## Background
A consumer toy brand wants a remote-controlled baby dinosaur pet for children from three years. Its buyers expect a friendly four-legged animal that seems alive on the living-room floor, not a wheeled car with a dinosaur's body. A contract manufacturer will make 100,000 a year. The toy sells in the lower middle of the market, so cost matters at every step.

The manufacturer is a general toy factory with its own toolroom, plastics moulding, printing, painting, sewing and assembly lines. Regional suppliers provide electronics assembly, metal pressings, turned parts, springs, motors, fasteners and packaging.

## Goals
- Walk forward and backward on smooth hard floors at 4 m a minute or more. Steering is not needed.
- Turn the head and wag the tail visibly while walking, at least 10 degrees each way.
- Light up, speak and sing, and wake at a button on the toy.
- Obey the brand's existing 2.4 GHz handset from 10 m indoors.
- Survive a child who holds a leg, twists the head or forces the tail while the toy is running, and work again afterwards.

## Constraints
- At most 250 mm long, 190 mm wide and 250 mm high.
- At most 650 g with cells.
- 6 V from replaceable AA cells to IEC LR6, up to 14.5 mm in diameter and 50.5 mm long. The compartment must open only with a tool.
- Toy safety to EN 71-1, including a push of 110 N on the back and a pull of 90 N on the head and on the tail.
- Dry indoor use; no protection against water.

The designer's answer:

## What the floor and the child ask
At the 650 g limit the toy weighs 6.4 N. If the hind feet carry half and rubber grips with a friction of about 0.8, they can push with 0.8 x 3.2 = 2.6 N. That sets the walking torque.

The child sets the strength. A push of 110 N is 27.5 N a foot on four feet, or 55 N if the toy rocks onto a diagonal pair. Head and tail must each hold 90 N. Anything a hand can hold or twist needs a place where it slips.

## One motor or several
Separate motors for left and right legs would allow steering, which nobody asks for. They would also need position sensors to keep diagonal legs in step, and would double the stall current drawn from AA cells. One motor on one crankshaft keeps the phase mechanically, and head and tail can take their motion from the same links.

The crank lies across the shoulders, 71 mm up. An eccentric with 3 mm of throw sits on each end, half a turn apart. Each carries a front leg, whose fork slides on a fixed guide 18 mm above the crank and 11 mm behind it, so the foot swings and lifts. A rod from the same eccentric rocks the hind leg on that side through an 18 mm lever.

## Walking both ways without knees
Stiff legs with plain soles would mostly scrub back and forth, because the hind feet do not lift. Ratchet wheels would cure that in one direction only, and the toy must also walk backward.

So every sole has a 12 mm roller. The front ones are acetal and run freely. The hind ones are TPE, and a coil spring of about 5.3 N presses each against the side of its well. The roller then holds an estimated 2.6 N at the tread either way, and slips when the toy is shoved. The gait relies on the body rocking, so that the hind feet take the weight in turn.

The hind rollers swing about 73 mm below the hips through 20 degrees, a stride of 25 mm. Two strides a turn at 100 rpm give 2 x 25 x 100 / 60 = 83 mm/s without slip.

## Torque from a small motor
Pushing 2.6 N at a foot 78 mm below the hip takes 2.6 x 78 / 18 = 11.3 N in the rod, and 11.3 x 3 = 34 mN m at the crank. Head and tail add about 4 by estimate.

A 130-size 6 V motor gives 0.7 mN m at its best point. Stages of 8:36, 9:36 and 9:40 make 80:1, so the crank gets 0.7 x 80 x 0.9³ = 41 mN m. That is only 3 more than the 38 needed, which is partly estimated, so it isn't shown to be enough. The torque has to be measured in walking, and if it slows the toy below 4 m a minute or trips the motor's fuse, motor or gearing must change. The first two stages are module 0.5. The last is module 0.7, because its wheel sits on the crank and shares the play of the crank's bearings.

## Places that slip
The last gear rides on a toothed clutch plate, held by an 11 N spring. Its 45-degree teeth let go at about 0.1 N m by estimate, 2.5 times the rated torque. At that point a hind foot held in mid-swing pushes with 100 / 3 x 18 / 78 = 7.7 N. Near the ends of the swing the crank can push harder.

Head and tail each have a lever whose open ring snaps on a 14 mm drum, with two ridges in grooves. It slips at about 0.09 N m dry, and the drive clicks it in again. The neck stops at 18 degrees, so the wires inside never wind up.

## Head and tail from the rods
The neck lever has an arm of 20.5 mm. An upright slot in the rod would pass on only the 3 mm of fore-and-aft travel, under 9 degrees. A slot slanted at 42 degrees adds the rod's rise and fall, and gives about 15.

The tail can use an upright slot. It turns a yoke by about 9 degrees, and the yoke's fork moves a ball only 13 mm from the tail's pivot, which makes about 16 degrees. The tail's last segment swings freely, 15 degrees each way.

## Fitting it round four cells
Stacked two by two, the cells would stand 29 mm high and run into the gearbox, whose underside is at 58.2 mm there. Side by side they fill a box that ends at 58 mm and is 61.4 mm wide inside a 76 mm trunk. The bay is 56 mm long, and a spring at each minus pole takes up the cells' tolerance.

Motor and first gears lie above the cells, the last gear in front of them, with the rods outside the gearbox and the board under the back panel. No metal shell covers the receiver.

## Carrying the legs
A leg that turned only on its 1.8 mm carrier plate, with 0.2 mm of clearance, could tilt by 6 degrees. The axles therefore run 23 mm out into the legs. The front ones end 3.5 mm from the roller's plane, the hind ones 10.8 mm.

Each carrier has a stub of I section, 14.4 x 11.6 mm. The finished leg is pushed on it and held by two hooks. The trunk can so be closed over the stubs first, with no leg in the way.

## Materials and moulds
At 100,000 a year nearly everything is injection moulded. Shells are ABS, 2 mm thick on the body and 1.8 mm on the legs, with half a degree of draft on ribs and bosses. Body, head and tail part on the middle plane. The leg moulds open at 40 and 45 degrees to the walking direction, across the slanting leg seams. Back panel and crest are translucent for their lamps.

Links, gears and carriers are acetal. Eccentrics and clutch plate are PA6, so that acetal does not run on acetal there. The crankshaft is 3 mm square C45 bar, sawn to 52 mm: the square drives without keys. Contacts are stamped from 301 spring steel. Motor, speaker, switches, fuse, connectors, pins and screws are bought.

## Wires
Four 1 mm wires for speaker and head lamp pass through the 11 mm bore of the neck spindle with some slack. Supply, motor and head plugs have two, three and four poles, so they are easily told apart. A resettable fuse of 1.1 A sits on the plus terminal, and a slide switch cuts the supply. The motor's own fuse holds 0.35 A against 0.27 A walking, and trips at 0.7 A.

## Assembly and service
The gearbox takes crank, gears, motor and clutch, then rods and carriers. It holds together and is run on the bench. Battery box, switch, drive, tail stem, head and back panel go into the left trunk half, and the plugs go in from the open side. The right half closes over them with six screws. Legs and tail follow, then the cells. The battery door has a tab and a captive screw.

## Check against the brief
The model that follows still lacks two changes named below, stronger crank parts and shorter feet, and can't be released without both.
- **Speed:** to be tested. 83 mm/s is 5 m a minute without slip, and weak cells slow it.
- **Head and tail:** met, about 15 and 16 degrees each way, where 10 are asked.
- **Light, sound, wake button:** crest lamp, speaker and button provided; the board's electronics and the back lamp are not drawn yet, and loudness is to be tested.
- **Handset at 10 m:** to be tested.
- **Held or forced parts:** slip points provided, torques to be tested. Grease on the lever rings could lower their slip to about 0.04 N m.
- **Size:** met, 216 x 166 x 226 mm within 250 x 190 x 250.
- **Mass:** met by estimate, 520 g with cells, under the 650 g limit.
- **6 V, AA cells, tool-only door:** met. 4 x 1.5 = 6 V; the cells' pitch of 14.6 mm takes 14.5, the longest cell leaves its spring 55.4 - 50.5 = 4.9 mm, and the door is screwed shut.
- **Push of 110 N:** not met on a diagonal by these sums, and to be tested. On four feet the front axle sees 27.5 x 26.8 / 25.7 = 29 MPa. On a diagonal it sees 57, too much for moist nylon. The 3 mm crankshaft sees 27.5 x 39.9 / 4.5 = 244 MPa between its bearings, and about 370 on a diagonal, or a third more when the square stands on its corner, which could bend it. The hind axles rely on the trunk's holes, 0.3 mm away, to back them. Alone they would see 27.5 x 34.1 / 25.7 = 36 MPa, and 73 on a diagonal, while ABS yields at about 40. What the holes take off has to be worked out before release; if it is too little, these axles need steel cores. The eccentrics must change to glass-filled nylon, which keeps about 100 MPa when moist, and the crankshaft to hardened steel that yields well above 370 x 4/3 = 493 MPa. How fast the glass wears the acetal parts and the gearbox's ABS bearings that run on it then has to be tested.
- **Pull of 90 N:** to be tested. In a straight pull the links are lightly loaded: the spindle's flange bears on 125 mm², 0.7 MPa, and the two 3.8 mm necks of the tail's last segment see 90 / 22.7 = 4 MPa. The shell seams are to be tested.
- **Other EN 71-1 tests:** to be done. Toes and heel on one side close to about 4 mm, and joint play can take 3.5 of that, so a finger can be crushed between them; contact and pinching need checking. Front heel and hind toes must together lose 12 - 4 + 3.5 = 11.5 mm, to leave a finger the 12 mm that EN 71-1 asks at hinges. The toy's stand on the shorter feet has to be tested.
- **Cost:** not costed. One motor and no sensors keep it down, at the price of steering and of a rocking gait.

design.py (build123d, millimetres) builds the pieces and their assembly, and ends with product, the parts list, where each made piece names the folder of its shop programs. Its other words: bodies: what moves as one, the first standing still; joins: how the copies of a body hold; joints: a tree, each at 0 in the pose drawn; holds_by: the pair that keeps a setting, or hand, or load; flexible: thin and springy; stops: copies that meet at the end of a range; loops: pins that close a linkage; couples: gears, screws, belts and cables; followers: pushed along until they touch; springs: their two ends; cables: drawn only; order: each copy with the way it comes from, and how far; show: about six seconds of the product at work; along: threaded on before the wire is fixed; pushed: stays until it is moved on; yearly: how many are made in a year; spec: the ratings, loads, sizes and flows of such a product; drives: what moves each axis; balances: it walks, flies, swims or balances. Part 1 of 3:

FILE: design.py
"""Walking baby dinosaur, radio controlled. +x is forward, +y its left side, z up."""
import math
from bisect import bisect
from functools import cache, partial
from itertools import accumulate, pairwise
from typing import NamedTuple

from build123d import *


# ---- Mouldings
WALL, LEG_WALL, RIB = 2, 1.8, 1.4
DRAFT, PANEL_DRAFT = 0.5, 1  # degrees, on ribs and bosses, and on the edges of panels
LEAN = 0.035  # the skins lean in from their partings by 2 degrees
SEAM = 0.1  # between pieces that lie edge to edge
LIP_H, LIP_T, LIP_IN = 1.2, 0.9, 0.03  # the left halves' lip, which lies in a rebate of the right ones
SPIGOT, WELL_FLOOR = 1.2, 1.6  # each boss enters its well's foot
EAR_T, EAR_H = 1.6, 3  # ears that hold panels between two halves


class Spring(NamedTuple):
    wire: float
    d: float
    coils: float
    free: float
    fitted: float


class Screw(NamedTuple):
    d: float
    length: float
    head: float
    head_h: float
    pilot: float
    boss: float
    well: float


SCREW = Screw(2.6, 8, 4.9, 2.16, 2.1, 5.2, 5.15)
SMALL_SCREW = Screw(2.2, 6.5, 4.2, 1.83, 1.75, 4.4, 4.5)
WASHER_HEAD = (7, 0.6)  # the flange of the screws that keep the leg carriers on their axles

# ---- Skins. Each is a blend of ovoids: x, z, half length, half height, half width, tilt, taper, fullness, fillet
TRUNK = (
    (-9, 75, 62, 46, 35, 7, 0.15, 2.1, 1),  # barrel
    (35, 72, 35, 33, 48, 4, -0.05, 3, 28),  # chest
    (-31, 85, 42, 39, 45, -19, 0.3, 2.7, 28),  # rump
    (50, 124, 19, 68, 21, -11, 0.1, 2, 37),  # neck
    (-69, 118, 20, 45, 16, -23, 0.2, 2, 13),  # root of the tail
)
SKULL = (
    (46, 171, 35, 32, 42, 21, -0.15, 2, 1),  # cheeks
    (45, 205, 15, 20, 28, 35, 0, 3.2, 26),  # brow
    (48, 136, 22, 35, 22, 0, 0, 2, 18),  # throat
    (77, 163, 22, 11, 23, 23, 0, 2.7, 16),  # jaw
    (67, 195, 29, 10, 22, 45, 0.1, 2.8, 29),  # bridge of the nose
    (85, 177, 26, 24, 24, 4, 0.05, 3.1, 25),  # muzzle
)
TAIL = ((-72, 129, 17, 42, 14, -17, 0.3, 2, 1),)
TIP = ((-84, 152, 11, 13, 10, -39, -0.05, 2, 1), (-94, 160, 7, 12, 9, -81, -0.15, 2.5, 18))

# Sections through the skins, along their spines: x, z, heading of the spine, cone of the section
TRUNK_SPINE = ((-77, 132, -48, 0), (-68, 119, -48, 0), (-59, 106, -46, 0), (-50, 95, -38, 0), (-38, 86, -24, 0), (-24, 80, -9, 0), (-9, 78, -1, 0), (6, 78, 5, 0),
               (19, 79, 12, 0), (31, 83, 24, 0), (40, 90, 38, 0), (46, 101, 56, 0), (48, 115, 76, 0), (48, 130, 88, 0), (48, 143, 90, 0))
SKULL_SPINE = ((48, 136, 90, 0), (48, 146, 90, -15), (52, 157, 88, -28), (56, 165, 86, -32), (58, 170, 83, -25), (60, 173, 78, -8), (60, 176, 79, 9), (59, 181, 85, 24),
               (57, 186, 88, 33), (54, 190, 91, 44), (51, 195, 95, 61), (49, 197, 95, 86))
FACE_SPINE = (*SKULL_SPINE[:5], (60, 171, 79, -11), (60, 171.5, 77, -3), (60, 173, 77, 0), (60, 174.5, 77, 3), (60, 177, 79, 8), (59, 180, 83, 18), *SKULL_SPINE[8:])
TAIL_SPINE = ((-67, 119, 132, 0), (-75, 138, 129, 0), (-83, 156, 126, 0))
TIP_SPINE = ((-80, 146, 126, 0), (-86, 154, 132, 0), (-92, 158, 150, 8), (-96, 161, 170, 40), (-97, 161, 175, 86))

# ---- Trunk
FLANK = 38  # half width over the flats that the legs lie against
NECK_X, NECK_Z, NECK_R, NECK_GAP = 48, 139, 20.5, 0.4
NECK_SWING, NECK_BAR, NECK_STOP = 18, (14.5, 7.6, 3.3), (10.5, 12.5)  # the spindle's bar: reach, each side from the axis, height; the ribs that stop it
TRUNK_SCREWS = ((62.5, 128.5, 0), (35.5, 128.5, None), (-30, 112, None), (-59.5, 115.5, None))  # x, z, and the way of a web to the wall
BELLY_SCREWS = ((65, 56, None), (-69.5, 66.5, 180))
BELLY_EDGE = ((90, 100.5), (90, 100.5), (77, 99.5), (71.5, 96), (68, 90.5), (66.3, 83), (65, 75), (65, 75), (59, 71), (57, 62), (53, 51), (45, 47.5), (34, 47.5), (22, 48), (16, 46.3), (4, 47),
              (-8, 48.5), (-19, 46.3), (-24, 48), (-30, 49), (-42, 48), (-52, 51), (-57, 62), (-58.5, 75), (-62, 84), (-65, 91), (-65, 100), (-71, 108), (-73.8, 114), (-76.5, 119), (-79, 126), (-79, 126),
              (-100, 126), (-100, 126), (-100, 20), (-100, 20), (90, 20), (90, 20))
ROOT_SEAM, ROOT_SEAM_WAY, ROOT_SEAM_SIZE = (-73, 88.5), 47, (0.5, 0.3)
BELLY_EARS, BELLY_EAR_Y, BELLY_EAR_W = ((35, 52.6), (-43, 53.2)), (24.5, 26.5, 28.1), 8  # screwed to the trunk from inside
PANEL_PLAN = ((-39, 0), (-37.5, 6), (-33.5, 11), (-33.5, 11), (-28, 9.2), (-23, 10), (-18.5, 15), (-15.3, 21), (-15.3, 21), (-13.3, 16.5), (-10, 13.8), (-3.3, 14.7), (-3.3, 14.7), (-1, 10.5), (2.5, 8.6),
              (7, 11), (7, 11), (11.5, 8.4), (15.5, 10.3), (15.5, 10.3), (20, 7.4), (28.5, 7.7), (28.5, 7.7), (31.6, 6.4), (31.6, 6.4))
PANEL_EARS = ((-36, 119.5, 8.8, 12), (-26, 120.5, 10, 13.2), (-8, 114.5, 14.6, 17.6), (20, 111, 8, 10.5))  # x, z, where the socket starts, where the ear ends
BUTTON_X, BUTTON_D, BUTTON_TOP, BUTTON_SLANT, BUTTON_SEAT = 5.8, 9, 122.4, 15, 116.5
BUTTON_PLAY = 0.4  # between its flange and the seat, so that it never holds the switch down
BUTTON_FLANGE, BUTTON_STEM, BUTTON_TRAVEL, SHELF = (11.4, 1.2), (6.6, 4), 1, (12.4, 7.4)  # the flange lands on a shelf of the trunk: its length and depth
LAMP_HOLE_X, LAMP_HOLE_D = -22.4, 2.5

# ---- Head
HEAD_SCREWS = ((102.5, 184, None), (27.5, 196.5, None))
HEAD_PEGS = ((36, 158), (59, 152))
NOSTRIL, NOSTRIL_R, NOSTRIL_H = (102, 11, 201), 7.5, 2.9
MOUTH = ((54, 175.5), (60, 172.3), (69, 169.5), (79, 168.2), (89, 165), (96, 162.3), (103, 161.2), (112, 159.5))  # x, z of the upper lip's edge
JAW_SET = ((57, 0), (64, 1), (85, 1.4), (95, 2.2), (105, 4.5), (112, 5.2))  # x, and how far the jaw lies behind the lip
DIMPLE, DIMPLE_R = (62.5, 176.5), 4.8  # the curl at the mouth's corner
EYE, LID_R = (53.2, 204.5), 14
EYE_EDGE = ((42.7, 196.5), (42.7, 196.5), (41, 203), (42.3, 209.5), (46.5, 214), (52.7, 216), (59, 214.3), (63.6, 209.5), (65.3, 204), (64.7, 199), (62.6, 195.2), (62.6, 195.2), (53, 196.4))
EYE_SEAT, EYE_POST = 16, (50, 203)
CREST_PLAN = ((78, 0), (75, 5.5), (69, 9.3), (56, 10.5), (45, 11.5), (36, 7.5), (33, 0))
CREST_EARS = ((45, 219.6, 11.9, 14.5), (71.5, 203.5, 9, 12))
NAPE_PLAN = ((213, 0), (212, 8.5), (212, 8.5), (205.5, 6.5), (193, 13), (193, 13), (182, 10.5), (170, 11), (160, 13.7), (160, 13.7), (148, 7.5), (135, 7.2), (135, 7.2))  # z, y
NAPE_DEPTH = ((31.5, 120), (31.5, 146), (23, 160), (21, 186), (23.1, 194), (23.6, 198), (26.5, 202), (35, 211), (35, 230), (0, 230), (0, 120))  # its opening, from the side
NAPE_EARS = ((19, 178, 11.2, 14), (29, 150, 9.2, 11.8))
LAMP = (60, 208)  # x, z of the crest lamp's flange
SPEAKER_AT, SOUND_SLOTS, SOUND_SLOT = (81, 156), (76, 79.5, 83, 86.5), (1.6, 7)


# ---- Legs
class Leg(NamedTuple):
    ovoids: tuple  # as above, along the leg's seam plane; half widths outward and inward
    spine: tuple
    foot: tuple  # x, y of the seam plane's origin on the floor
    pull: float  # the way its moulds open, in plan
    slant: float  # the seam plane leans in by so much for each millimetre of height
    hub: tuple
    roller: tuple
    screws: tuple  # the last holds the toes
    peg: tuple
    toes: tuple  # the cusps between them, and the top of each
    toe_tops: tuple


CRANK, HIP, LEVER = (42, 71), (-42, 78), 18  # the front legs' guides and the hind legs' levers stand LEVER above
GUIDE_BACK = 11  # the guides stand behind the crank, clear of the rod that works the neck
SEAM_WAY = -33
FRONT = Leg(((1.5, 75, 16.5, 24, (14.5, 20), 9, 0, 2.1, 1), (-10, 46, 14, 32, (9, 19), 15, 0.15, 2.2, 25), (-5.3, 3, 21.3, 24, (27, 18), -14, -0.1, 2.3, 23), (-11, 16, 10, 31, (13, 20), 4, 0.15, 2.4, 14)),
            ((-7, 17, 90, -86), (-7, 17, 90, -50), (-7, 16, 90, -31), (-7, 15, 90, -18), (-8, 18, 90, -4), (-11, 30, 90, 0), (-9, 46, 90, 0), (-3, 62, 90, 0), (0, 77, 90, 4), (2, 83, 90, 35), (2, 84, 90, 86)),
            (47.5, 53.6), 40, 0.09, CRANK, (42, 56.9), ((4, 87, None), (4, 57.5, None), (8, 13.5, 0)), (-12, 32),
            ((-22.5, 7), (-12.6, 11.5), (2, 16.7), (11, 17.4), (17, 15)), (15.5, 19.3, 20.8, 18.8))
HIND = Leg(((9, 79, 19, 27, (16, 25), 6, 0, 2, 1), (5, 51, 12, 26, (14, 13), 37, -0.25, 2.1, 20), (-1, 22, 17, 26, (12, 24), 8, 0.1, 2.4, 26), (3.3, 6, 22.3, 20, (25, 20), 2, -0.2, 2.2, 19)),
           ((2, 17, 90, -86), (2, 17, 90, -50), (2, 16, 90, -30), (2, 15, 90, -17), (1, 18, 90, -4), (-1, 31, 90, 0), (4, 49, 90, 0), (9, 66, 90, 0), (9, 82, 90, 4), (10, 88, 90, 35), (10, 89, 90, 86)),
           (-38.6, 62.4), 45, 0.13, HIP, (-42, 64.2), ((12, 91.5, None), (12, 62, None), (12, 13, None)), (-1, 33),
           ((-19, 8), (-9, 13.5), (7.3, 16), (21.5, 17.5), (28.3, 15)), (17.5, 20.3, 21.7, 19.7))
LEG_FLAT, LEG_STEP, LEG_RIB = FLANK + 0.8, 0.6, 1  # the wells start LEG_STEP behind the seam plane
STUB, STUB_WEB, STUB_FLANGE, STUB_TIP, STUB_PLAY = (14.4, 11.6), 9.2, 1.6, 56, 0.05  # each leg is pushed on a stub of I section
HOOK, HOOK_BARB, SHOULDER = (1.5, 6), (0.7, 2.6), (3, 8.5)  # its hooks: thickness and width, their barbs: height and length; x and reach of the ribs that the leg stops on
WINDOW_RIBS, TIP_RIBS = 7.3, (-1.2, 3)  # in the inner shell, above and below the stub; in the outer one, across its tip
FLANK_HOLE = 19.2  # for the stub; the front one is wider by its orbit
TOE_APEX = (-80, -26)  # y, z of the cone that parts the toes from the foot
SOLE_Z, SOLE_R = 1.9, 135
ROLLER_D, ROLLER_W, ROLLER_Z = 12, 6, 5.1
SOLE_PLATE, SOLE_PLATE_Z, ROLLER_WELL, WELL_TOP = (17.2, 17), 0.9, (15.2, 9.8), 8
PIN_D, ROLLER_PIN, GEAR_PIN = 2, 14, 20
WELL_W, BRAKE_POCKET = ROLLER_W + 1, (7.8, 4.4, 4.4)  # the pocket in a grip roller: outside, hub, depth
WELL_HALF = WELL_W / 2 - WELL_TOP * math.tan(math.radians(DRAFT))
BRAKE_SPRING = Spring(0.6, 7.4, 2.5, 8.4, 2 * WELL_HALF - ROLLER_W + BRAKE_POCKET[2])  # 5.3 N: the roller slips at about 2.6 N on its tread

# ---- Tail. In each gap, t runs forward along the gap and n up the tail
GAPS = (((-70.5, 124.5), 42), ((-81, 151.5), 36))  # middle and slope
GAP, GAP_WEDGE, GAP_EDGE = 1.4, 4, 1.2  # each end face stands GAP off the middle, falls away by GAP_WEDGE degrees, and is rounded into the skin
NECKS, NECK_D, TRUNNION_D, TRUNNION_N = ((-5.5, 1.5, 8.5), (-3, 4)), 3.8, 4.2, -6.1  # t of the necks in each gap; the pivots lie under the gaps
TAIL_RIBS, TAIL_BAR = ((-2, 5), (0.5, 7.5)), ((3.7, 7.5), (3.7, 6.5))  # t of the ribs; n of the bar that joins the necks
TAIL_SLOTS, TIP_SWING = (3.5, 3.18), 15  # half widths of the slots that the necks swing in; the upper one stops the tip
TAIL_SCREW, TIP_SCREW = (-77, 137, None), (-91, 158.5, None)
TAIL_EDGE = ((-74.5, 113), (-74.5, 113), (-77.3, 119), (-80, 125), (-82.5, 131.5), (-83, 139), (-85, 147), (-87, 152), (-87, 152), (-117, 182), (-117, 182), (-150, 95), (-150, 95), (-56, 95), (-56, 95))
TIP_EDGE = ((-84.5, 144), (-84.5, 144), (-87.5, 148.5), (-91, 152), (-96.5, 155), (-103, 156.3), (-110, 156.6), (-110, 156.6), (-140, 170), (-140, 170), (-140, 115), (-140, 115), (-30, 115), (-30, 115))
TAIL_PULL, TIP_PULL = 224, 243  # the ways that the yellow undersides face
TAIL_BALL, BALL_D, BALL_NECK, STEM_ROOT = (-64.5, 104), 4.6, 3.2, 5.2

MODULE, SHIFT, BACKLASH, MESH_PLAY = 0.5, 0.3, 0.06, 0.04
LAST_MODULE, LAST_SHIFT = 0.7, 0.25  # of the last stage, which takes the play of the crank's bearings
PINION_T, WHEEL_T, SMALL_T, OUTPUT_T = 8, 36, 9, 40
PINION_L, WHEEL_W, SMALL_W, OUTPUT_W = 4.8, 2.5, 4.8, 3
GEAR2_X = CRANK[0] - LAST_MODULE * (SMALL_T + OUTPUT_T) / 2 - MESH_PLAY
GEAR1_X = GEAR2_X - MODULE * (SMALL_T + WHEEL_T) / 2 - MESH_PLAY
MOTOR_X = GEAR1_X - MODULE * (PINION_T + WHEEL_T) / 2 - MESH_PLAY
GEAR1_Y, GEAR2_Y, OUTPUT_Y, MOTOR_Y = 14.4, 11.4, 8.1, 10  # their right faces
CASE_WALL, CASE_R, CASE_NOSE_R, CASE_Y, SPINE_Y, SPINE_TOP = 1.5, 12.8, 16.6, 18.5, 5, 101.2
CASE_SPINE = ((-49, 71), (-19, 67.8), (10, 67.8), (35, 80), (32, 90), (22, 93.2), (-23, 93.2), (-27, 97.2), (-31.5, 97.2), (-32.5, SPINE_TOP), (-51.5, SPINE_TOP), (-51.5, 92))
CASE_SCREWS = ((-17, 72, 26), (15.5, 89, 26), (-31, 93, 19), (61.5, 76, 6))  # x, z, width of the tower; the first two are the seats, the third guides the rods
SEAT_Y, TOWER_D, HIP_D = 22.5, 7.8, 8
SHAFT, SHAFT_L, THROW = 3, 52, 3
CRANK_TURN = -5  # the right throw from level, where it stands on all four rollers
NOSE_D, NOSE_Y, JOURNAL_D, JOURNAL_Y, LOBE_D, LOBE_Y = 5.4, 8.5, 7.2, 15.4, 14, (18.8, 30.1)
CLUTCH_D, CLUTCH_T, CLUTCH_HUB, CLUTCH_END = 13, 1.4, 7.2, NOSE_Y - 0.15
CLUTCH_TEETH, CLUTCH_TOOTH, CLUTCH_LIFT = 6, (2.4, 0.8, 0.8), 1  # tooth: root, crest, height; under 11 N of spring it slips at 0.1 N m
E_CLIP, E_CLIP_Y = (6, 12, 0.7, 5.26), -6.3  # DIN 6799: groove, outside, thickness, mouth
CLUTCH_SPRING = Spring(0.9, 11.4, 3, 16, 10.3)
ROD_Y, ROD_W, ROD_RIB, LEVER_PIN = (19.3, 21.8), 7.6, (2, 5), 5
PIN_SHOULDER, PLATE_Y, PLATE_R = 22.1, (30.4, 32.2), (13.3, 11.5)
AXLE_D, AXLE_END, HIP_SHUT = 6.4, 53.4, 42  # the carriers' axles run out into the legs, to 4 and 11 from the rollers' planes
GUIDE, GUIDE_D, GUIDE_END = (CRANK[0] - GUIDE_BACK, CRANK[1] + LEVER), 6.4, 34.8
FORK_LEAD, ROD_SHORT = 0.5, 0.2  # they set the front legs forward of an even swing and the hind legs back, so that toes and heel stay apart with all play taken up
FORK_BACK = GUIDE_BACK * LEVER / math.hypot(LEVER, THROW) - FORK_LEAD  # the front carrier's slot behind its axle
RUN = 0.2  # running clearance on a diameter
SPINDLE_D, SPINDLE_BORE, SPINDLE_FLANGE, SPINDLE_KEY, COLLAR_Z = 14, 11, 19, (20, 18, 2), 120.6
SPINDLE_TOP = NECK_Z + NECK_GAP + WALL + 0.1 + SPINDLE_KEY[2]
NECK_BALL_Z, SLOT_SLANT, SLOT_L = 95, 42, 10.4
ARM, RING_T, RING_H, RING_WRAP = 20.5, 1.4, 5, 125  # the swing levers of neck and tail; the ring reaches so far each way from the arm
DETENT, DETENT_WAY, DETENT_RAMP = 0.45, 100, 30  # its ridges lie past the middle, and draw it on; on flanks that flat they slip dry, at about 0.09 N m
SPINDLE_FOOT = NECK_BALL_Z - RING_H / 2 - 1.7
YOKE_PIN, YOKE_FLANGE, YOKE_TOP, YOKE_STEP, FORK_T = 4, (2.7, 4.9), 110, (-13.4, -12.4, -10), 3  # the flange above the ball; x of the foot, top and front of the fork's step

# ---- Cells and electrics
CELL_D, CELL_L, CELL_PITCH, CELL_Z, BAY_X = 14.3, 50.3, 14.6, 49.3, -1  # IEC LR6 (AA)
BAY_TOP, BAY_PARTING, BAY_END, BAY_SIDE, BAY_ROOM = 58, 52, 2, 1.4, 2.85  # BAY_ROOM: between a cell's end and the wall
BAY_LONG, BAY_HALF = CELL_L / 2 + BAY_ROOM, 2 * CELL_PITCH + 0.1 + BAY_SIDE  # to the inside of the ends, and to the outside of the sides
BAY_TONGUES, TONGUE = (-24, 19), (8, 2.2, 1.6)
DOOR_HALF, DOOR_SCREW_X, DOOR_SEAT, DOOR_TAB = 26, -35.5, 34.9, (10, 33.85)  # tab: width, underside
STRIP_T, STRIP_R, STRIP_PLAY, LEAF_W, CLIP_Z = 0.2, 0.8, 0.1, 7, 57
CLIP = ((7, 90), (0.6, 90), (11, 0))  # a contact from its outer end: each straight and the bend after it
CELL_SPRING = Spring(0.5, 5, 3.5, 8.4, 2 * (BAY_ROOM - STRIP_PLAY - STRIP_T))  # at each minus pole: 4.4 to 7 N on cells of 49.2 to 50.5
BRIDGE, TERMINAL = ((-CELL_PITCH / 2, CELL_PITCH / 2), CELL_PITCH + LEAF_W), ((0,), LEAF_W + 2)  # where the leaves stand, and the width
BARB, BARB_Z = (2.6, 0.5, 1.6), 52
SWITCH_AT = (39.5, 35.3)  # x, z of its face
BOARD_X, BOARD_W, BOARD_R, BOARD_Z, BOARD_T = (-25, 28.4), 37, 1, 99, 1.6
BOARD_SCREWS = ((-14.5, 10), (-14.5, -10), (15, 0))
SOCKETS, SOCKET_Y = {"Supply": (24.5, 2), "Motor": (14.5, 3), "Head": (2.5, 4)}, -11.75
SOCKET, SOCKET_PITCH = (7.6, 3.9, 4.8), 2  # length, width beyond the outer pins, height
LED_D, LED_H, LED_FLANGE = 5, 8.6, (5.8, 1)
WIRE_D, WIRE_POSTS = 1, (MOTOR_X, 89.5, 2.6, 14.5)  # two posts hold the motor's wires off the left rod: x, z, diameter, height

# ---- Bought units
MOTOR_D, MOTOR_FLATS, MOTOR_L, MOTOR_CAP, MOTOR_TABS, MOTOR_TAB_PITCH = 20.1, 15.1, 25, 5, 3, 13.3  # size 130
MOTOR_SHAFT, MOTOR_SHAFT_L, MOTOR_BOSS = 2, 9, (6.1, 1.6)
SPEAKER_D, SPEAKER_H, SPEAKER_RIM, SPEAKER_RIM_H, SPEAKER_TRAY, SPEAKER_FLOOR, SPEAKER_CUP, SPEAKER_VENT = 28, 5, 2, 0.6, 2.6, 22, 13.5, 2.2
SLIDE_SWITCH_L, SLIDE_SWITCH_W, SLIDE_SWITCH_H, SLIDE_SWITCH_PITCH = 12.7, 6.9, 8, 4.7
SLIDE_SWITCH_LEVER, SLIDE_SWITCH_LEVER_X, SLIDE_SWITCH_LEVER_Y, SLIDE_SWITCH_TRAVEL = 3, 4, 3, 4
TACT_SWITCH_W, TACT_SWITCH_H, TACT_SWITCH_HB, TACT_SWITCH_BUTTON, TACT_SWITCH_SPAN, TACT_SWITCH_PY, TACT_SWITCH_TRAVEL = 6, 5, 3.5, 3.5, 9, 4.5, 1.4
FUSE_D, FUSE_T, FUSE_PITCH, FUSE_LEAD, FUSE_AT = 7.4, 3, 5, 0.5, (37, 16, 51)

ON_BASE, UNDER_TOP = (Align.CENTER, Align.CENTER, Align.MIN), (Align.CENTER, Align.CENTER, Align.MAX)


# ---- Plain geometry
def sin(degrees):
    return math.sin(math.radians(degrees))


def cos(degrees):
    return math.cos(math.radians(degrees))


def tan(degrees):
    return math.tan(math.radians(degrees))


def step(point, way, length):
    return point[0] + length * cos(way), point[1] + length * sin(way)


def ease(t):
    t = min(max(t, 0), 1)
    return t * t * (3 - 2 * t)


def bell(distance, radius):
    return math.exp(-((distance / radius) ** 2))


def between(t, table):
    """The value at t in a table of (t, value)."""
    i = min(max(bisect([row[0] for row in table], t), 1), len(table) - 1)
    (a, u), (b, v) = table[i - 1], table[i]
    return u + (v - u) * min(max((t - a) / (b - a), 0), 1)


def spot(axis, point, depth):
    """A point of a view along that axis: "y" is the side view (x, z), "z" the plan (x, y), "x" the rear view (z, y)."""
    u, v = point[:2]
    return Vector({"x": (depth, v, u), "y": (u, depth, v), "z": (u, v, depth)}[axis])


def both_sides(half):
    return (*half, *((u, -v) for u, v in reversed(half) if v))


def grown(points, by):
    """The corners of a polygon whose sides are moved out."""
    sides = [(b[0] - a[0], b[1] - a[1]) for a, b in pairwise((points[-1], *points, points[0]))]
    turn = math.copysign(1, sum(a[0] * b[1] - a[1] * b[0] for a, b in pairwise((*points, points[0]))))
    out = [Vector(v, -u).normalized() * turn for u, v in sides]
    return [tuple(Vector(p) + (a + b) * (by / (1 + a.dot(b))))[:2] for p, (a, b) in zip(points, pairwise(out))]


def slab(points, a, b, draft=DRAFT, grow=0, axis="y"):
    """A polygon drawn at depth a and run to depth b, widening by the draft."""
    near, far = ([spot(axis, p, depth) for p in grown(points, grow + abs(depth - a) * tan(draft))] for depth in (a, b))
    walls = [(near[i - 1], near[i], far[i], far[i - 1]) for i in range(len(points))]
    return Solid(Shell([Face(Wire.make_polygon(corners)) for corners in (near, far, *walls)]))


def flowing(points, depth, grow=0, axis="y"):
    """A smooth outline through the points. One that stands twice is a corner."""
    once = list(dict.fromkeys(points))
    corners, ring = [i for i, p in enumerate(once) if points.count(p) > 1], [spot(axis, p, depth) for p in grown(once, grow)]
    if not corners:
        return Wire([Edge.make_spline(ring, periodic=True)])
    runs = [(ring * 2)[i : j + 1] for i, j in pairwise((*corners, corners[0] + len(ring)))]
    return Wire([Edge.make_spline(run) if len(run) > 2 else Edge.make_line(*run) for run in runs])


def curved(points, a, b, draft=0, grow=0, axis="y"):
    """As slab, for a flowing outline."""
    near, far = (flowing(points, depth, grow + abs(depth - a) * tan(draft), axis) for depth in (a, b))
    return Solid.make_loft([near, far], ruled=True) if draft else Solid.extrude(Face(near), spot(axis, (0, 0), b - a))


def post(at, d, a, b, draft=DRAFT, axis="y"):
    """A boss or hole of diameter d at depth a, widening by the draft toward depth b."""
    plane = Plane(spot(axis, at, a), z_dir=spot(axis, (0, 0), b - a))
    return Solid.make_cone(d / 2, d / 2 + abs(b - a) * tan(draft), abs(b - a), plane) if draft else Solid.make_cylinder(d / 2, abs(b - a), plane)


def lead_in(at, d, mouth, way, size=0.3, axis="y"):
    """The chamfer at the mouth of a hole that runs that way (1 or -1)."""
    return post(at, d - 0.2, mouth + way * (size + 0.1), mouth - way * 0.1, 45, axis)


def square(u0, u1, v0, v1):
    return (u0, v0), (u1, v0), (u1, v1), (u0, v1)


def around(at, w, h):
    return square(at[0] - w / 2, at[0] + w / 2, at[1] - h / 2, at[1] + h / 2)


def web(at, way, start, end, thick=RIB):
    """The outline of a rib that runs away from a point."""
    return [step(step(at, way, length), way + 90, across) for length, across in square(start, end, -thick / 2, thick / 2)]


def cross(at, wide, a, b, axis="y"):
    """A stem of two crossed ribs."""
    return slab(around(at, wide, 1.1), a, b, axis=axis).fuse(slab(around(at, 1.1, wide), a, b, axis=axis))


def block(x0, x1, y0, y1, z0, z1):
    return Solid.make_box(x1 - x0, y1 - y0, z1 - z0, Plane((x0, y0, z0)))


def about(point, axis, degrees):
    return Pos(point) * Location((0, 0, 0), axis, degrees) * Pos(-Vector(point))


def mirrored(shape):
    return shape.mirror(Plane.XZ)


# ---- Sculpted skins. A form gives the distance of a point from its skin, less than 0 inside
def blend(a, b, radius):
    """The union of two forms, with a fillet."""
    near = max(radius - abs(a - b), 0) / radius
    return min(a, b) - near**3 * radius / 6


def ovoids(rows, x, y, z, side=0):
    d = 1000
    for cx, cz, long, high, wide, tilt, taper, n, radius in rows:
        u, h = (x - cx) * cos(tilt) - (z - cz) * sin(tilt), (x - cx) * sin(tilt) + (z - cz) * cos(tilt)
        swell = math.exp(-taper * math.tanh(h / high))
        axes = long * swell, (wide[side] if isinstance(wide, tuple) else wide) * swell, high
        parts = [abs(v) / a + 1e-9 for v, a in zip((u, y, h), axes)]
        k = sum(p**n for p in parts) ** (1 / n)
        d = blend(d, (k - 1) / math.hypot(*((p / k) ** (n - 1) / a for p, a in zip(parts, axes))), radius)
    return d + LEAN * y


def reach(form, start, way, under=0):
    """Where a ray from inside comes to that depth under the skin."""
    def point(t):
        return [s + w * t for s, w in zip(start, way)]

    t, last, before = 0, -1, -1
    while (now := form(*point(t)) + under) < 0:
        last, before, t = t, now, t + max(-0.8 * now, 1)
    for _ in range(4):
        if abs(now - before) > 1e-9:
            last, before, t = t, now, t - now * (t - last) / (now - before)
            now = form(*point(t)) + under
    return Vector(point(t))


def normal(form, p):
    return Vector([form(*(p + nudge)) - form(*p) for nudge in ((0.01, 0, 0), (0, 0.01, 0), (0, 0, 0.01))]).normalized()


@cache
def sections(form, spine, across, times):
    """Rows of evenly spaced points on the skin's left half. They start 4 past the middle plane, so that this cuts the skin cleanly."""
    for _ in range(times):
        spine = (spine[0], *(tuple(p + (q - p) * f for p, q in zip(a, b)) for a, b in pairwise(spine) for f in (0.25, 0.75)), spine[-1])
    rows = []
    for x, z, heading, cone in spine:
        def hit(turn):
            along, up = sin(cone), cos(cone) * cos(turn)
            return reach(form, (x, -4, z), (along * cos(heading) - up * sin(heading), cos(cone) * sin(turn), along * sin(heading) + up * cos(heading)))

        turns = range(0, 181, 6)
        run = [0, *accumulate((b - a).length for a, b in pairwise(map(hit, turns)))]
        rows.append([hit(between(run[-1] * k / (across - 1), list(zip(run, turns)))) for k in range(across)])
    return rows


def skin(form, spine, under=0, across=33, times=2, shift=lambda p: p):
    """The skin as one face, or the face that lies so far under it. shift moves each point."""
    rows = [[shift(p - normal(form, p) * under) for p in row] for row in sections(form, spine, across, times)]
    return Face.make_surface_from_array_of_points(rows, tol=0, min_deg=3)


def closed(face, *planes):
    """The solid inside a skin that lies behind all the planes."""
    room = block(-200, 200, -100, 100, -100, 300)
    for plane in planes:
        room = room.split(plane, Keep.BOTTOM)
    return min(room.split(face, Keep.ALL), key=lambda solid: solid.volume)


def parting(under):
    """The middle plane. A room runs a little past it, so that its shell is open there."""
    return Plane.XZ.offset(0.5 if under else 0)


# ---- What half shells share
def rim(room, inner, outer, a, b, margin):
    """A band along the wall on the middle plane, between two distances from the room, from depth a to b."""
    face = max(room.faces().filter_by(Plane.XZ), key=lambda f: f.area)
    bands = []
    for edge in face.edges().filter_by(GeomType.BSPLINE):
        count, ends = round(edge.length / 2.5), margin / edge.length
        places = [ends + (1 - 2 * ends) * k / count for k in range(count + 1)]
        points, across = [edge @ t for t in places], [(edge % t).cross(Vector(0, 1, 0)) for t in places]
        out = -1 if face.is_inside(points[count // 2] + across[count // 2]) else 1
        one, two = (Edge.make_spline([Vector(p.X, a, p.Z) + n * (out * far) for p, n in zip(points, across)]) for far in (inner, outer))
        bands.append(Solid.extrude(Face(Wire([one, Edge.make_line(one @ 1, two @ 1), two, Edge.make_line(two @ 0, one @ 0)])), (0, b - a, 0)))
    return bands


def lip(room):
    return rim(room, LIP_IN, LIP_IN + LIP_T, -LIP_H, 0, 2.3)


def rebate(room):
    return rim(room, -0.6, LIP_T + SEAM, -1, LIP_H + 0.2, 2)


def towers(screws, wells, screw=SCREW, y=0):
    """What stands inside a half at its screws: the wells of the right half, or the bosses of the left."""
    for x, z, tie in screws:
        yield post((x, z), screw.well + 2.4 if wells else screw.boss, y, y + 45)
        if tie is not None:
            yield slab(web((x, z), tie, 0, 9, 3), y + LIP_H + 0.4, y + 45)


def well(at, screw=SCREW, y=0, axis="y"):
    """The bore for the screw's head, its hole, and the recess for the boss."""
    seat = y + SPIGOT + WELL_FLOOR
    return [post(at, screw.well, seat, seat + 45, axis=axis), post(at, screw.d + 0.2, y - 2, seat + 1, 0, axis), post(at, screw.boss + 0.25, y - 2, y + SPIGOT, 0, axis)]


def spigot(at, screw=SCREW, y=0):
    return post(at, screw.boss, y, y - SPIGOT, -3)


def pilot(at, depth, screw=SCREW, y=0):
    """Cored down to the wall, or as deep as a core pin can go."""
    return post(at, screw.pilot + 0.05, y - SPIGOT - 0.5, y + min(depth, 9 * screw.pilot), -DRAFT)


def depth_at(form, at, under=WALL + 0.9):
    return reach(form, (at[0], 0, at[1]), (0, 1, 0), under).Y


def peg(at, y=0):
    return post(at, 2.95, y, y + 45)


def peg_end(at, y=0):
    return post(at, 2.95, y, y - 3, -2)


def peg_socket(at, y=0):
    return post(at, 5.2, y, y + 45).cut(post(at, 3.05, y - 0.5, y + 46, -DRAFT))


def across_panel(x, z, way, half, high):
    foot = step((x, z), way, -EAR_H / 2)
    return Pos(foot[0], 0, foot[1]) * Rot(0, 90 - way, 0) * slab(square(-EAR_T / 2, EAR_T / 2, -half, half), 0, high, axis="z")


def panel_rib(x, z, start, end, way):
    """A rib across the back of a panel that faces that way."""
    return across_panel(x, z, way, start, 20)


def ears(x, z, start, end, way):
    """The rib's foot, which runs on into a socket of each half."""
    return across_panel(x, z, way, end, EAR_H)


def ear_socket(x, z, start, end, way):
    return slab(web((x, z), way, -EAR_H / 2 - 1.5, 7, EAR_T + 2.9), start, 40).cut(slab(web((x, z), way, -EAR_H / 2 - 0.12, EAR_H / 2 + 0.12, EAR_T + 0.3), start - 0.5, end + 3, -DRAFT))


def finish_half(room, right, screws, form, pegs=(), screw=SCREW):
    """What a half gains and loses at its parting: the right one a rebate and wells, the left one a lip, spigots and pilot holes."""
    if right:
        return [], [*rebate(room), *(cut for at in screws for cut in well(at, screw))]
    return [*lip(room), *(spigot(at, screw) for at in screws), *map(peg_end, pegs)], [pilot(at, depth_at(form, at), screw) for at in screws]


# ---- Head
def collar(x, y, z):
    """The round neck on both sides of its seam."""
    return math.hypot(x - NECK_X, y) - NECK_R - LEAN * max(NECK_Z - z, 0)


def skull_form(x, y, z):
    d, neck = ovoids(SKULL, x, y, z), collar(x, y, NECK_Z)
    return d + (neck - d) * (1 - ease((z - NECK_Z + 3) / 14)) * (1 - ease((neck - 4) / 14))


def face_form(x, y, z):
    return skull_form(x, y, z) - NOSTRIL_H * sum(bell(math.dist((x, side * y, z), NOSTRIL), NOSTRIL_R) for side in (1, -1))


def inlay_form(x, y, z):
    """The crest lies in a valley between the brows, and the eyes bulge in sunken sockets."""
    valley = 2.2 * bell(y, 8) * math.exp(-(((x - 56) / 19) ** 4)) * ease((z - 195) / 8)
    socket = (0.8 - 1.3 * bell(math.dist((x, z), EYE), 8)) * ease((y - 13) / 6) * ease((z - 186) / 6) * ease((x - 30) / 6)
    return skull_form(x, y, z) + valley + socket


def jaw(p, lip, rise=0):
    """How far the jaw is set back at p. It falls in under the lip over that height."""
    below = sum(between(p.X + dx, MOUTH) for dx in (-3, -1, 1, 3)) / 4 + rise - p.Z
    out, up = normal(skull_form, p), Vector(sin(13), 0, cos(13))
    return (out - up * out.dot(up)) * (between(p.X, JAW_SET) * ease(below / lip + 0.5) * bell(max(below - rise, 0), 14))


def features(p):
    """Lip, smile and eyelids."""
    side = ease((p.Y - 15) / 8)
    lid = 0.8 * bell(math.dist((p.X, p.Z), EYE) - LID_R, 2.2) * ease((p.Z - 195) / 8)
    curl = math.dist((p.X, p.Z), DIMPLE) - DIMPLE_R
    smile = (0.7 * bell(curl - 2.4, 2.2) - 1.1 * bell(curl, 1.4)) * ease((DIMPLE[0] + 0.5 - p.X) / 4) * ease((DIMPLE[1] + 6 - p.Z) / 4)
    return p - jaw(p, 1.6 + between(p.X, JAW_SET) / 4) + Vector(0, (lid + smile) * side, 0)


def lining(p):
    """The inside follows the jaw softly, and swells a little under the nostrils."""
    return p - jaw(p, 7, 3) + Vector(0.4, 0, 0.9) * (0.9 * bell(math.dist((p.X, p.Z), NOSTRIL[::2]), 8))


def head_floor(under):
    return Plane((0, 0, NECK_Z + NECK_GAP + under), z_dir=(0, tan(DRAFT), -1))


@cache
def head_body(under=0):
    face = skin(skull_form, SKULL_SPINE, under, 41, shift=lining) if under else skin(face_form, FACE_SPINE, 0, 97, 3, features)
    return closed(face, parting(under), head_floor(under))


@cache
def inlay_body(under=0):
    return closed(skin(inlay_form, SKULL_SPINE, under, 41), parting(under), head_floor(under))


def crest_outline(low, grow=0):
    return curved(both_sides(CREST_PLAN), 245, low, PANEL_DRAFT, grow - 0.45, "z")


def crest_window(grow=0):
    return crest_outline(205, grow).cut(block(20, 60, -20, 20, 200, 211))


def nape_window(grow=0):
    return curved(both_sides(NAPE_PLAN), 5, 40, grow=grow, axis="x") & slab(NAPE_DEPTH, -20, 20, 0, grow)


def eye_window(grow=0, past=1):
    return curved(EYE_EDGE, 36, EYE_SEAT - past, 1.3, grow - 0.2)


def sound_slots(grow=0):
    return [slab(around((x, 146), SOUND_SLOT[0], 12), SOUND_SLOT[1] + grow, -2, grow=grow) for x in SOUND_SLOTS]


def head_fittings(right):
    """All that stands inside a half of the head"""
    floor, (key, _, key_h), (x, z) = NECK_Z + NECK_GAP + WALL, SPINDLE_KEY, SPEAKER_AT
    with BuildPart() as fittings:
        add(towers(HEAD_SCREWS, right))
        add(peg_socket(at) if right else peg(at) for at in HEAD_PEGS)
        add(ear_socket(*e, 90) for e in CREST_EARS)
        add(ear_socket(*e, 180) for e in NAPE_EARS)
        add(curved(EYE_EDGE, EYE_SEAT + SEAM, 36, 1.3, 1.7))  # collar that the eye's flange bears on
        add(slab(square(NECK_X - key / 2 - 1.6, NECK_X + key / 2 + 1.6, floor - 1, floor + key_h + 1.8), 0, 30))  # pocket for the spindle's key
        add(slab(square(NECK_X - key / 2 - 0.15, NECK_X + key / 2 + 0.15, floor - 2, floor + key_h + 0.4), 0, 30, -DRAFT), mode=Mode.SUBTRACT)
        add(slab(square(x - SPEAKER_D / 2 - 1.5, x + 30, z - RIB, z - 0.15), 0, 30))  # the speaker's baffle
        add(slab(square(x + side * (SPEAKER_D / 2 - 1.5), x + side * (SPEAKER_D / 2 + 1.5), z - 1, z + 2.7), 0, 30) for side in (1, -1))  # and the lugs over its rim
        add(slab(square(x - RIB / 2, x + RIB / 2, z - 1, z + 2.6), SPEAKER_D / 2 - 1.5, 30))
        add([post((x, 0), SPEAKER_D - 4, z - 3, z + 0.5, 0, "z"), post((x, 0), SPEAKER_D + 0.3, z - 1, z + 2, 0, "z") & slab(square(x - 20, x + 20, z - 0.15, z + 1.3), 0, 16, -DRAFT)], mode=Mode.SUBTRACT)
    return fittings.part


def head_half(right):
    """Drawn as a left half."""
    gains, losses = finish_half(head_body(WALL), right, HEAD_SCREWS, skull_form, HEAD_PEGS)
    neck = [post((NECK_X, 0), SPINDLE_D + 0.1, NECK_Z, NECK_Z + 3.5, 0, "z"), post((NECK_X, 0), SPINDLE_BORE, NECK_Z, NECK_Z + 9, 0, "z")]
    with BuildPart() as half:
        add(head_body())
        add(head_body(WALL).cut(head_fittings(right)), mode=Mode.SUBTRACT)
        add(gains)
        add([*losses, *neck, crest_window(SEAM), nape_window(SEAM), eye_window(SEAM), *sound_slots()], mode=Mode.SUBTRACT)
    return half.part


def make_head_left():
    return head_half(right=False)


def make_head_right():
    return mirrored(head_half(right=True))


def inlay(body, window, fittings, lugs):
    """A panel that fills a window across the middle plane: the left half of its skin with its fittings, and the mirror image."""
    with BuildPart() as panel:
        add(body() & window)
        add(body(WALL).cut(*fittings), mode=Mode.SUBTRACT)
        mirror(about=Plane.XZ)
        add(lugs)
    return panel.part


def make_crest():
    x, z = LAMP
    holder = post((x, 0), LED_D + 2.4, z + LED_FLANGE[1], z + 25, axis="z").cut(post((x, 0), LED_D + 0.2, z, z + 25, -DRAFT, "z"))
    return inlay(inlay_body, crest_window(), [holder, *(panel_rib(*e, 90) for e in CREST_EARS)], [ears(*e, 90) for e in CREST_EARS])


def make_nape_strip():
    return inlay(inlay_body, nape_window(), [panel_rib(*e, 180) for e in NAPE_EARS], [ears(*e, 180) for e in NAPE_EARS])


@cache
def make_eye_left():
    """A cup that fills the socket from inside. Its stem meets that of the other eye."""
    with BuildPart() as eye:
        add(inlay_body() & eye_window())
        add(curved(EYE_EDGE, EYE_SEAT - RIB, EYE_SEAT, grow=1.6))  # flange
        add((inlay_body(WALL) & eye_window(-1.6, 4)).cut(cross(EYE_POST, 6, 0.05, 40)), mode=Mode.SUBTRACT)
        add(cross(EYE_POST, 6, 0.05, EYE_SEAT + 3))
    return eye.part


def make_eye_right():
    return mirrored(make_eye_left())


# ---- Tail
def in_gap(i, t, n):
    middle, slope = GAPS[i]
    return step(step(middle, slope, t), slope + 90, n)


def gap_frame(i):
    """t, n and the way to the right side as X, Y and Z."""
    (x, z), slope = GAPS[i]
    return Plane((x, 0, z), x_dir=(cos(slope), 0, sin(slope)), z_dir=(0, -1, 0)).location


def gap_face(i, side, under):
    """The end face of the piece below a gap (side -1) or above it (1)."""
    slope = GAPS[i][1]
    return Plane(spot("y", in_gap(i, 0, side * (GAP + under)), 0), z_dir=(side * sin(slope), tan(GAP_WEDGE), -side * cos(slope)))


def rounded(body, *ends):
    """The body with a blend between its skin and each of these end faces."""
    return body.fillet(GAP_EDGE, [edge for end in ends for face in body.faces().filter_by(end) for edge in face.edges() if edge.geom_type != GeomType.LINE])


def gap_slab(i, t0, t1, n0, n1, a, b, draft=DRAFT):
    return slab([in_gap(i, *p) for p in square(t0, t1, n0, n1)], a, b, draft)


def pivot_ribs(i):
    """Under a gap, two ribs carry the link's trunnion"""
    bore = gap_frame(i) * post((0, TRUNNION_N), TRUNNION_D + RUN, -20, 20, 0, "x")
    return [gap_slab(i, t - 0.8, t + 0.8, TRUNNION_N - 3.6, 0, 0, 20).cut(bore) for t in TAIL_RIBS[i]]


def neck_slots(i, grow=0):
    half = NECK_D / 2 + 0.15 + grow
    return [slab([in_gap(i, *p) for p in square(t - half, t + half, -GAP - WALL - 0.8, 0)], TAIL_SLOTS[i] + grow, -2, 0) for t in NECKS[i]]


def bar_ribs(i):
    """Above a gap, ribs grip the link's bar"""
    low, high = TAIL_BAR[i]
    notch = gap_slab(i, -20, 20, 1, high + 0.05, -1, TRUNNION_D / 2 + 0.05, 0)
    return [gap_slab(i, t - RIB / 2, t + RIB / 2, 0, high + RIB, 0, 20).cut(notch) for t in TAIL_RIBS[i][: len(NECKS[i]) - 1]]


def neck_holes(i, grow=0):
    return [gap_frame(i) * post((t, 0), NECK_D + 0.1 + 2 * grow, 0, GAP + WALL + 1, 0) for t in NECKS[i]]


def tail_form(x, y, z):
    return ovoids(TAIL, x, y, z)


def tip_form(x, y, z):
    return ovoids(TIP, x, y, z)


@cache
def tail_body(under=0, open_top=False):
    ends = gap_face(0, 1, under), gap_face(1, -1, -1 if open_top else under)
    body = closed(skin(tail_form, TAIL_SPINE, under, 17), parting(under), *ends)
    return body if under else rounded(body, *ends)


@cache
def tip_body(under=0):
    body = closed(skin(tip_form, TIP_SPINE, under, 21), parting(under), gap_face(1, 1, under))
    return body if under else rounded(body, gap_face(1, 1, 0))


def zone(edge, grow=0):
    """The part of a body that is a yellow piece."""
    return curved(edge, -3, 42, -DRAFT - 0.1, grow)


def segment_half(body, form, edge, screw, fittings, holes, right):
    gains, losses = finish_half(body(WALL), right, [screw], form, screw=SMALL_SCREW)
    with BuildPart() as half:
        add(body())
        add(body(WALL).cut(*fittings, *towers([screw], right, SMALL_SCREW)), mode=Mode.SUBTRACT)
        add(gains)
        add([*losses, *holes, zone(edge, SEAM)], mode=Mode.SUBTRACT)
    return half.part


def tail_half(right):
    return segment_half(tail_body, tail_form, TAIL_EDGE, TAIL_SCREW, [*bar_ribs(0), *pivot_ribs(1)], [*neck_holes(0), *neck_slots(1)], right)


def tip_half(right):
    return segment_half(tip_body, tip_form, TIP_EDGE, TIP_SCREW, bar_ribs(1), neck_holes(1), right)


def make_tail_left():
    return tail_half(right=False)


def make_tail_right():
    return mirrored(tail_half(right=True))


def make_tail_tip_left():
    return tip_half(right=False)


def make_tail_tip_right():
    return mirrored(tip_half(right=True))


def lug(screw, way):
    """A strap from an underside to the segment's screw boss"""
    return Pos(screw[0], 0, screw[1]) * Rot(0, 90 - way, 0) * slab(square(-3.6, 3.6, 0.3, 1.6), -3.6, 22, axis="z")


def underside(body, room, edge, screw, way):
    with BuildPart() as strip:
        add(body() & zone(edge))
        add(room, mode=Mode.SUBTRACT)
        mirror(about=Plane.XZ)
        add(lug(screw, way) & body(WALL / 2))
        add(post(screw, SMALL_SCREW.boss + 0.2, -1, 3, 0), mode=Mode.SUBTRACT)
    return strip.part


def make_tail_underside():
    return underside(tail_body, tail_body(WALL, open_top=True), TAIL_EDGE, TAIL_SCREW, TAIL_PULL)


def make_tail_tip_underside():
    return underside(tip_body, tip_body(WALL), TIP_EDGE, TIP_SCREW, TIP_PULL)


def tail_link(i):
    """In the gap's frame: a trunnion, the necks that show in the gap, and a bar."""
    first, last, (low, high) = NECKS[i][0] - 2.2, NECKS[i][-1] + 2.2, TAIL_BAR[i]
    with BuildPart() as link:
        with BuildSketch(Plane.YZ.offset(first)):
            with Locations((TRUNNION_N, 0)):
                Circle(TRUNNION_D / 2)
        extrude(amount=max(last, TAIL_RIBS[i][-1] + 1) - first)
        with BuildSketch(Plane.XZ.offset(-TRUNNION_N)):
            with Locations(*((t, 0) for t in NECKS[i])):
                Circle(NECK_D / 2)
        extrude(amount=TRUNNION_N - low)
        with Locations(((first + last) / 2, (low + high) / 2)):
            Box(last - first, high - low, TRUNNION_D)
    return link.part


def make_tail_stem():
    root, ball = Vector(NECKS[0][0], TRUNNION_N), (gap_frame(0).inverse() * Pos(spot("y", TAIL_BALL, 0))).position
    with BuildPart() as stem:
        add(tail_link(0))
        with Locations(Plane(root - (ball - root).normalized(), z_dir=ball - root)):  # the arm that the yoke swings
            Cone(STEM_ROOT / 2, BALL_NECK / 2, (ball - root).length + 1, align=ON_BASE)
        with Locations(ball):
            Sphere(BALL_D / 2)
    return stem.part


def make_tail_tip_link():
    return tail_link(1)


# ---- Trunk
def trunk_form(x, y, z):
    d, neck = -blend(-ovoids(TRUNK, x, y, z), FLANK - y, 10), max(collar(x, y, z), NECK_Z - 35 - z)
    return d + (neck - d) * (1 if neck < d else ease((z - NECK_Z + 17) / 17) * ease((x - 5) / 15))


@cache
def trunk_body(under=0):
    top = Plane((0, 0, NECK_Z - under), z_dir=(0, tan(DRAFT), 1))
    body = closed(skin(trunk_form, TRUNK_SPINE, under), parting(under), top, gap_face(0, -1, under))
    return body if under else rounded(body, gap_face(0, -1, 0))


def panel_window(grow=0):
    return curved(both_sides(PANEL_PLAN), 145, 105, PANEL_DRAFT, grow - 0.45, "z").split(Plane((15, 0, 111.5), z_dir=(1, 0, 7)), Keep.TOP)


LEG_HOLES = ((CRANK, FLANK_HOLE + 2 * THROW + 0.2), (HIP, FLANK_HOLE))

def trunk_fittings(right):
    """All that stands inside a half of the trunk"""
    thrust, (near, far) = PLATE_Y[1] + 0.3, NECK_STOP
    with BuildPart() as fittings:
        add(towers(TRUNK_SCREWS, right))
        add(pivot_ribs(0))
        add(ear_socket(*e, 90) for e in PANEL_EARS)
        add(slab(square(NECK_X - 10.5, NECK_X + 10.5, COLLAR_Z - 1.6, COLLAR_Z - 0.1), 0, 30))  # lower bearing of the neck
        add(slab(square(NECK_X + side * near, NECK_X + side * far, NECK_Z - WALL - NECK_BAR[2] - 0.6, NECK_Z), NECK_BAR[1], 30) for side in (1, -1))  # stops of the neck
        add(slab(around((HIP[0], YOKE_TOP + 1), 6, RIB), 0, 40))  # holds the yoke down
        add(post(at, d + 3, thrust, 40) for at, d in LEG_HOLES)  # thrust rings of the carriers
        add(post(GUIDE, GUIDE_D + 3.2, thrust, 40).cut(post(GUIDE, GUIDE_D + RUN, thrust, 40, -DRAFT), lead_in(GUIDE, GUIDE_D + RUN, thrust, 1, 0.5)))  # backs the front leg's guide
        for x, z, width in CASE_SCREWS[:2]:  # seats of the gearbox
            add(post((x, z), TOWER_D + 2.6, SEAT_Y, 40))
            add([post((x, z), TOWER_D - 0.15, SEAT_Y, width + 0.1, -DRAFT), post((x, z), TOWER_D - 2, SEAT_Y, 40, -DRAFT), lead_in((x, z), TOWER_D - 0.15, SEAT_Y, 1)], mode=Mode.SUBTRACT)
        for at in BELLY_EARS:
            add(post(at, SCREW.boss, BELLY_EAR_Y[2], 40).cut(post(at, SCREW.pilot, BELLY_EAR_Y[2], BELLY_EAR_Y[1] + SCREW.length + 0.6, -DRAFT)))
        for x in BAY_TONGUES:  # sockets of the battery box
            at = (x, BAY_PARTING + TONGUE[2] / 2)
            add(slab(around(at, TONGUE[0] + 2.9, TONGUE[2] + 2.9), BAY_HALF + 0.2, 40).cut(slab(around(at, TONGUE[0] + 0.3, TONGUE[2] + 0.3), BAY_HALF, 40, -DRAFT)))
    return fittings.part


def leg_holes(grow=0):
    """The front leg's stub orbits in its hole, the hind leg's turns in it"""
    return [post(at, d + 2 * grow, FLANK + 1, 30, 1) for at, d in LEG_HOLES]


def button_shelf():
    """It stops the button before the switch is hard down, and its slot keeps the button from turning"""
    (long, deep), top = SHELF, BUTTON_SEAT - BUTTON_PLAY - BUTTON_FLANGE[1] - BUTTON_TRAVEL
    half = ((long / 2, 0), (long / 2, deep), (long / 2 - RIB, deep), (long / 2 - RIB, RIB))
    with BuildPart() as shelf:
        add(slab([(BUTTON_X + side * u, top - v) for side in (1, -1) for u, v in half[::side]], 0, 30))
        add(trunk_body(WALL / 2), mode=Mode.INTERSECT)
        add(slab(around((BUTTON_X, top), BUTTON_STEM[0] + 0.4, 6), BUTTON_STEM[1] / 2 + 0.2, -1), mode=Mode.SUBTRACT)
    return shelf.part


def trunk_half(right):
    gains, losses = finish_half(trunk_body(WALL), right, TRUNK_SCREWS, trunk_form)
    holes = [*leg_holes(), lead_in(HIP, FLANK_HOLE + 0.2, PLATE_Y[1] + 0.3, 1, 0.4), post((NECK_X, 0), SPINDLE_D + RUN, COLLAR_Z - 4, NECK_Z + 1, 0, "z")]
    with BuildPart() as half:
        add(trunk_body())
        add(trunk_body(WALL).cut(trunk_fittings(right)), mode=Mode.SUBTRACT)
        add(gains)
        add([*losses, *holes, *neck_slots(0), zone(BELLY_EDGE, SEAM), panel_window(SEAM)], mode=Mode.SUBTRACT)
        add(button_shelf())
    return half.part


def make_trunk_left():
    return trunk_half(right=False)


def make_trunk_right():
    return mirrored(trunk_half(right=True))


def door_window(grow=0):
    """Under the cells, with a tongue for the screw"""
    front, rear = BAY_X + BAY_LONG + BAY_END / 2, BAY_X - BAY_LONG - BAY_END / 2
    half = ((front + 0.3, 0), (front, DOOR_HALF - 2), (front - 2, DOOR_HALF), (rear + 2, DOOR_HALF), (rear, DOOR_HALF - 2), (rear - 0.3, 6), (DOOR_SCREW_X - 3.5, 5.5), (DOOR_SCREW_X - 5.5, 3))
    return slab(both_sides(half), 20, 46, 0, grow, "z")


def switch_slot(grow=0):
    return slab(square(SWITCH_AT[0] - SLIDE_SWITCH_LEVER_Y / 2 - 0.5, SWITCH_AT[0] + SLIDE_SWITCH_LEVER_Y / 2 + 0.5, 25, SWITCH_AT[1] + 1), (SLIDE_SWITCH_LEVER_X + SLIDE_SWITCH_TRAVEL + 1) / 2 + grow, -2, grow=grow)


def ear_ribs(at, bottom, a, b):
    return [slab(square(at[0] + side * (BELLY_EAR_W / 2 - 1.3), at[0] + side * BELLY_EAR_W / 2, bottom, at[1] + 3.2), a, b) for side in (1, -1)]


def belly_fittings(right):
    (x, z), half, top = SWITCH_AT, SLIDE_SWITCH_W / 2 + 0.15, SWITCH_AT[1] + SLIDE_SWITCH_H + 0.2
    with BuildPart() as fittings:
        add(towers(BELLY_SCREWS, right))
        add(rib for at in BELLY_EARS for rib in ear_ribs(at, 36, BELLY_EAR_Y[0], 40))
        for side in (1, -1):  # the switch's pocket; its pins stand out between the two hooks
            add(slab([(x + side * u, v) for u, v in ((0, 30), (half + RIB, 30), (half + RIB, top + RIB), (1.2, top + RIB), (1.2, top), (half, top), (half, z - 0.05), (0, z - 0.05))], 0, 32))
        add(slab(around((x, z), RIB, 10), SLIDE_SWITCH_L / 2 + 0.1, 32))
    return fittings.part


def belly_half(right):
    gains, losses = finish_half(trunk_body(WALL), right, BELLY_SCREWS, trunk_form)
    _, inner, outer = BELLY_EAR_Y
    with BuildPart() as half:
        add(trunk_body())
        add(trunk_body(WALL).cut(belly_fittings(right)), mode=Mode.SUBTRACT)
        add(gains)
        add(zone(BELLY_EDGE), mode=Mode.INTERSECT)
        add(slab(web(ROOT_SEAM, ROOT_SEAM_WAY, -10, 16, ROOT_SEAM_SIZE[0]), 0, 32, 0.7).cut(trunk_body(ROOT_SEAM_SIZE[1])), mode=Mode.SUBTRACT)
        for at in BELLY_EARS:
            add([*ear_ribs(at, 45.5, BELLY_EAR_Y[0], outer), slab(square(at[0] - BELLY_EAR_W / 2 + 1, at[0] + BELLY_EAR_W / 2 - 1, at[1] - 3.2, at[1] + 3.2), inner, outer, 0)])
        seat = slab(around((SWITCH_AT[0], SWITCH_AT[1] + 2), SLIDE_SWITCH_W + 0.1, 4), -2, SLIDE_SWITCH_L / 2 + 0.1, 0)
        if right:  # the rebate runs out under the switch
            add(slab(around(step(SWITCH_AT, 180, 1), SLIDE_SWITCH_W - 1.6, 1.4), -2, LIP_H + 0.15, 0), mode=Mode.SUBTRACT)
        add([*losses, door_window(SEAM + 0.05), switch_slot(), seat, *(post(at, SCREW.d + 0.3, inner - 1, outer + 1, 0) for at in BELLY_EARS)], mode=Mode.SUBTRACT)
    return half.part


def make_belly_left():
    return belly_half(right=False)


def make_belly_right():
    return mirrored(belly_half(right=True))


def make_back_panel():
    top = BOARD_Z + BOARD_T
    fittings = [*(panel_rib(*e, 90) for e in PANEL_EARS), post((BUTTON_X, 0), BUTTON_D + 3, BUTTON_SEAT, 130, axis="z")]
    posts = [post(at, SCREW.boss, top, 135, axis="z") for at in BOARD_SCREWS]  # the board hangs on them
    with BuildPart() as panel:
        add(inlay(trunk_body, panel_window(), [*fittings, *posts], [*(ears(*e, 90) for e in PANEL_EARS), *(post(at, SCREW.boss, top, BUTTON_SEAT, axis="z") for at in BOARD_SCREWS)]))
        add([post(at, SCREW.pilot + 0.05, top, reach(trunk_form, (*at, top), (0, 0, 1), WALL + 0.6).Z, -DRAFT, "z") for at in BOARD_SCREWS], mode=Mode.SUBTRACT)
        add([post((BUTTON_X, 0), BUTTON_D + 0.4, BUTTON_SEAT - 1, 130, -DRAFT, "z"), post((LAMP_HOLE_X, 0), LAMP_HOLE_D, 120, 135, 0, "z")], mode=Mode.SUBTRACT)
    return panel.part


def make_back_button():
    """Its flange's upper face lies on z = 0, and its top follows the slope of the back. Its stem stands on the switch."""
    flange, (flange_d, flange_t), (long, wide) = BUTTON_SEAT - BUTTON_PLAY, BUTTON_FLANGE, BUTTON_STEM
    top, foot = Plane((0, 0, BUTTON_TOP - flange), z_dir=(sin(BUTTON_SLANT), 0, cos(BUTTON_SLANT))), BOARD_Z + BOARD_T + TACT_SWITCH_H - flange
    half = ((long / 2, wide / 2), (long / 2 - 1.1, wide / 2), (long / 2 - 1.1, 0.55), (1.1 - long / 2, 0.55), (1.1 - long / 2, wide / 2), (-long / 2, wide / 2))
    with BuildPart() as button:
        add(post((0, 0), BUTTON_D, 0, 10, -DRAFT, "z"))
        split(bisect_by=top, keep=Keep.BOTTOM)
        fillet(button.faces().sort_by(Axis.Z)[-1].edges(), 1.4)
        add(post((0, 0), flange_d, 0, -flange_t, 0, "z"))
        add(post((0, 0), BUTTON_D - 2.6, -flange_t, 10, -DRAFT, "z").split(top.offset(-1.6), Keep.BOTTOM), mode=Mode.SUBTRACT)
        add(slab(both_sides(half), foot, 10, axis="z").split(top.offset(-1), Keep.BOTTOM))
    return button.part


# ---- Legs, drawn for the left side, hanging straight, with +y the way that the outer mould opens
def leg_frame(leg):
    return Pos(*leg.foot) * Rot(0, 0, leg.pull - 90)


def on_seam(leg, u, z, w=0):
    """A point of the seam plane, or w outside it."""
    turn = leg.pull - SEAM_WAY
    return Vector(u * sin(turn), w + u * cos(turn) - leg.slant * z, z)


def seam_plane(leg, way, past=0):
    """It faces outward (way 1) or inward (-1)."""
    return Plane((0, way * past, 0), z_dir=Vector(-1 / tan(leg.pull - SEAM_WAY), 1, leg.slant) * way)


def limb_form(leg, way, u, w, z):
    return -blend(-ovoids(leg.ovoids, u, w, z, way < 0), z - SOLE_Z - ((u + 3) ** 2 + w * w) / (2 * SOLE_R), 7)


@cache
def leg_form(leg, way):
    return partial(limb_form, leg, way)
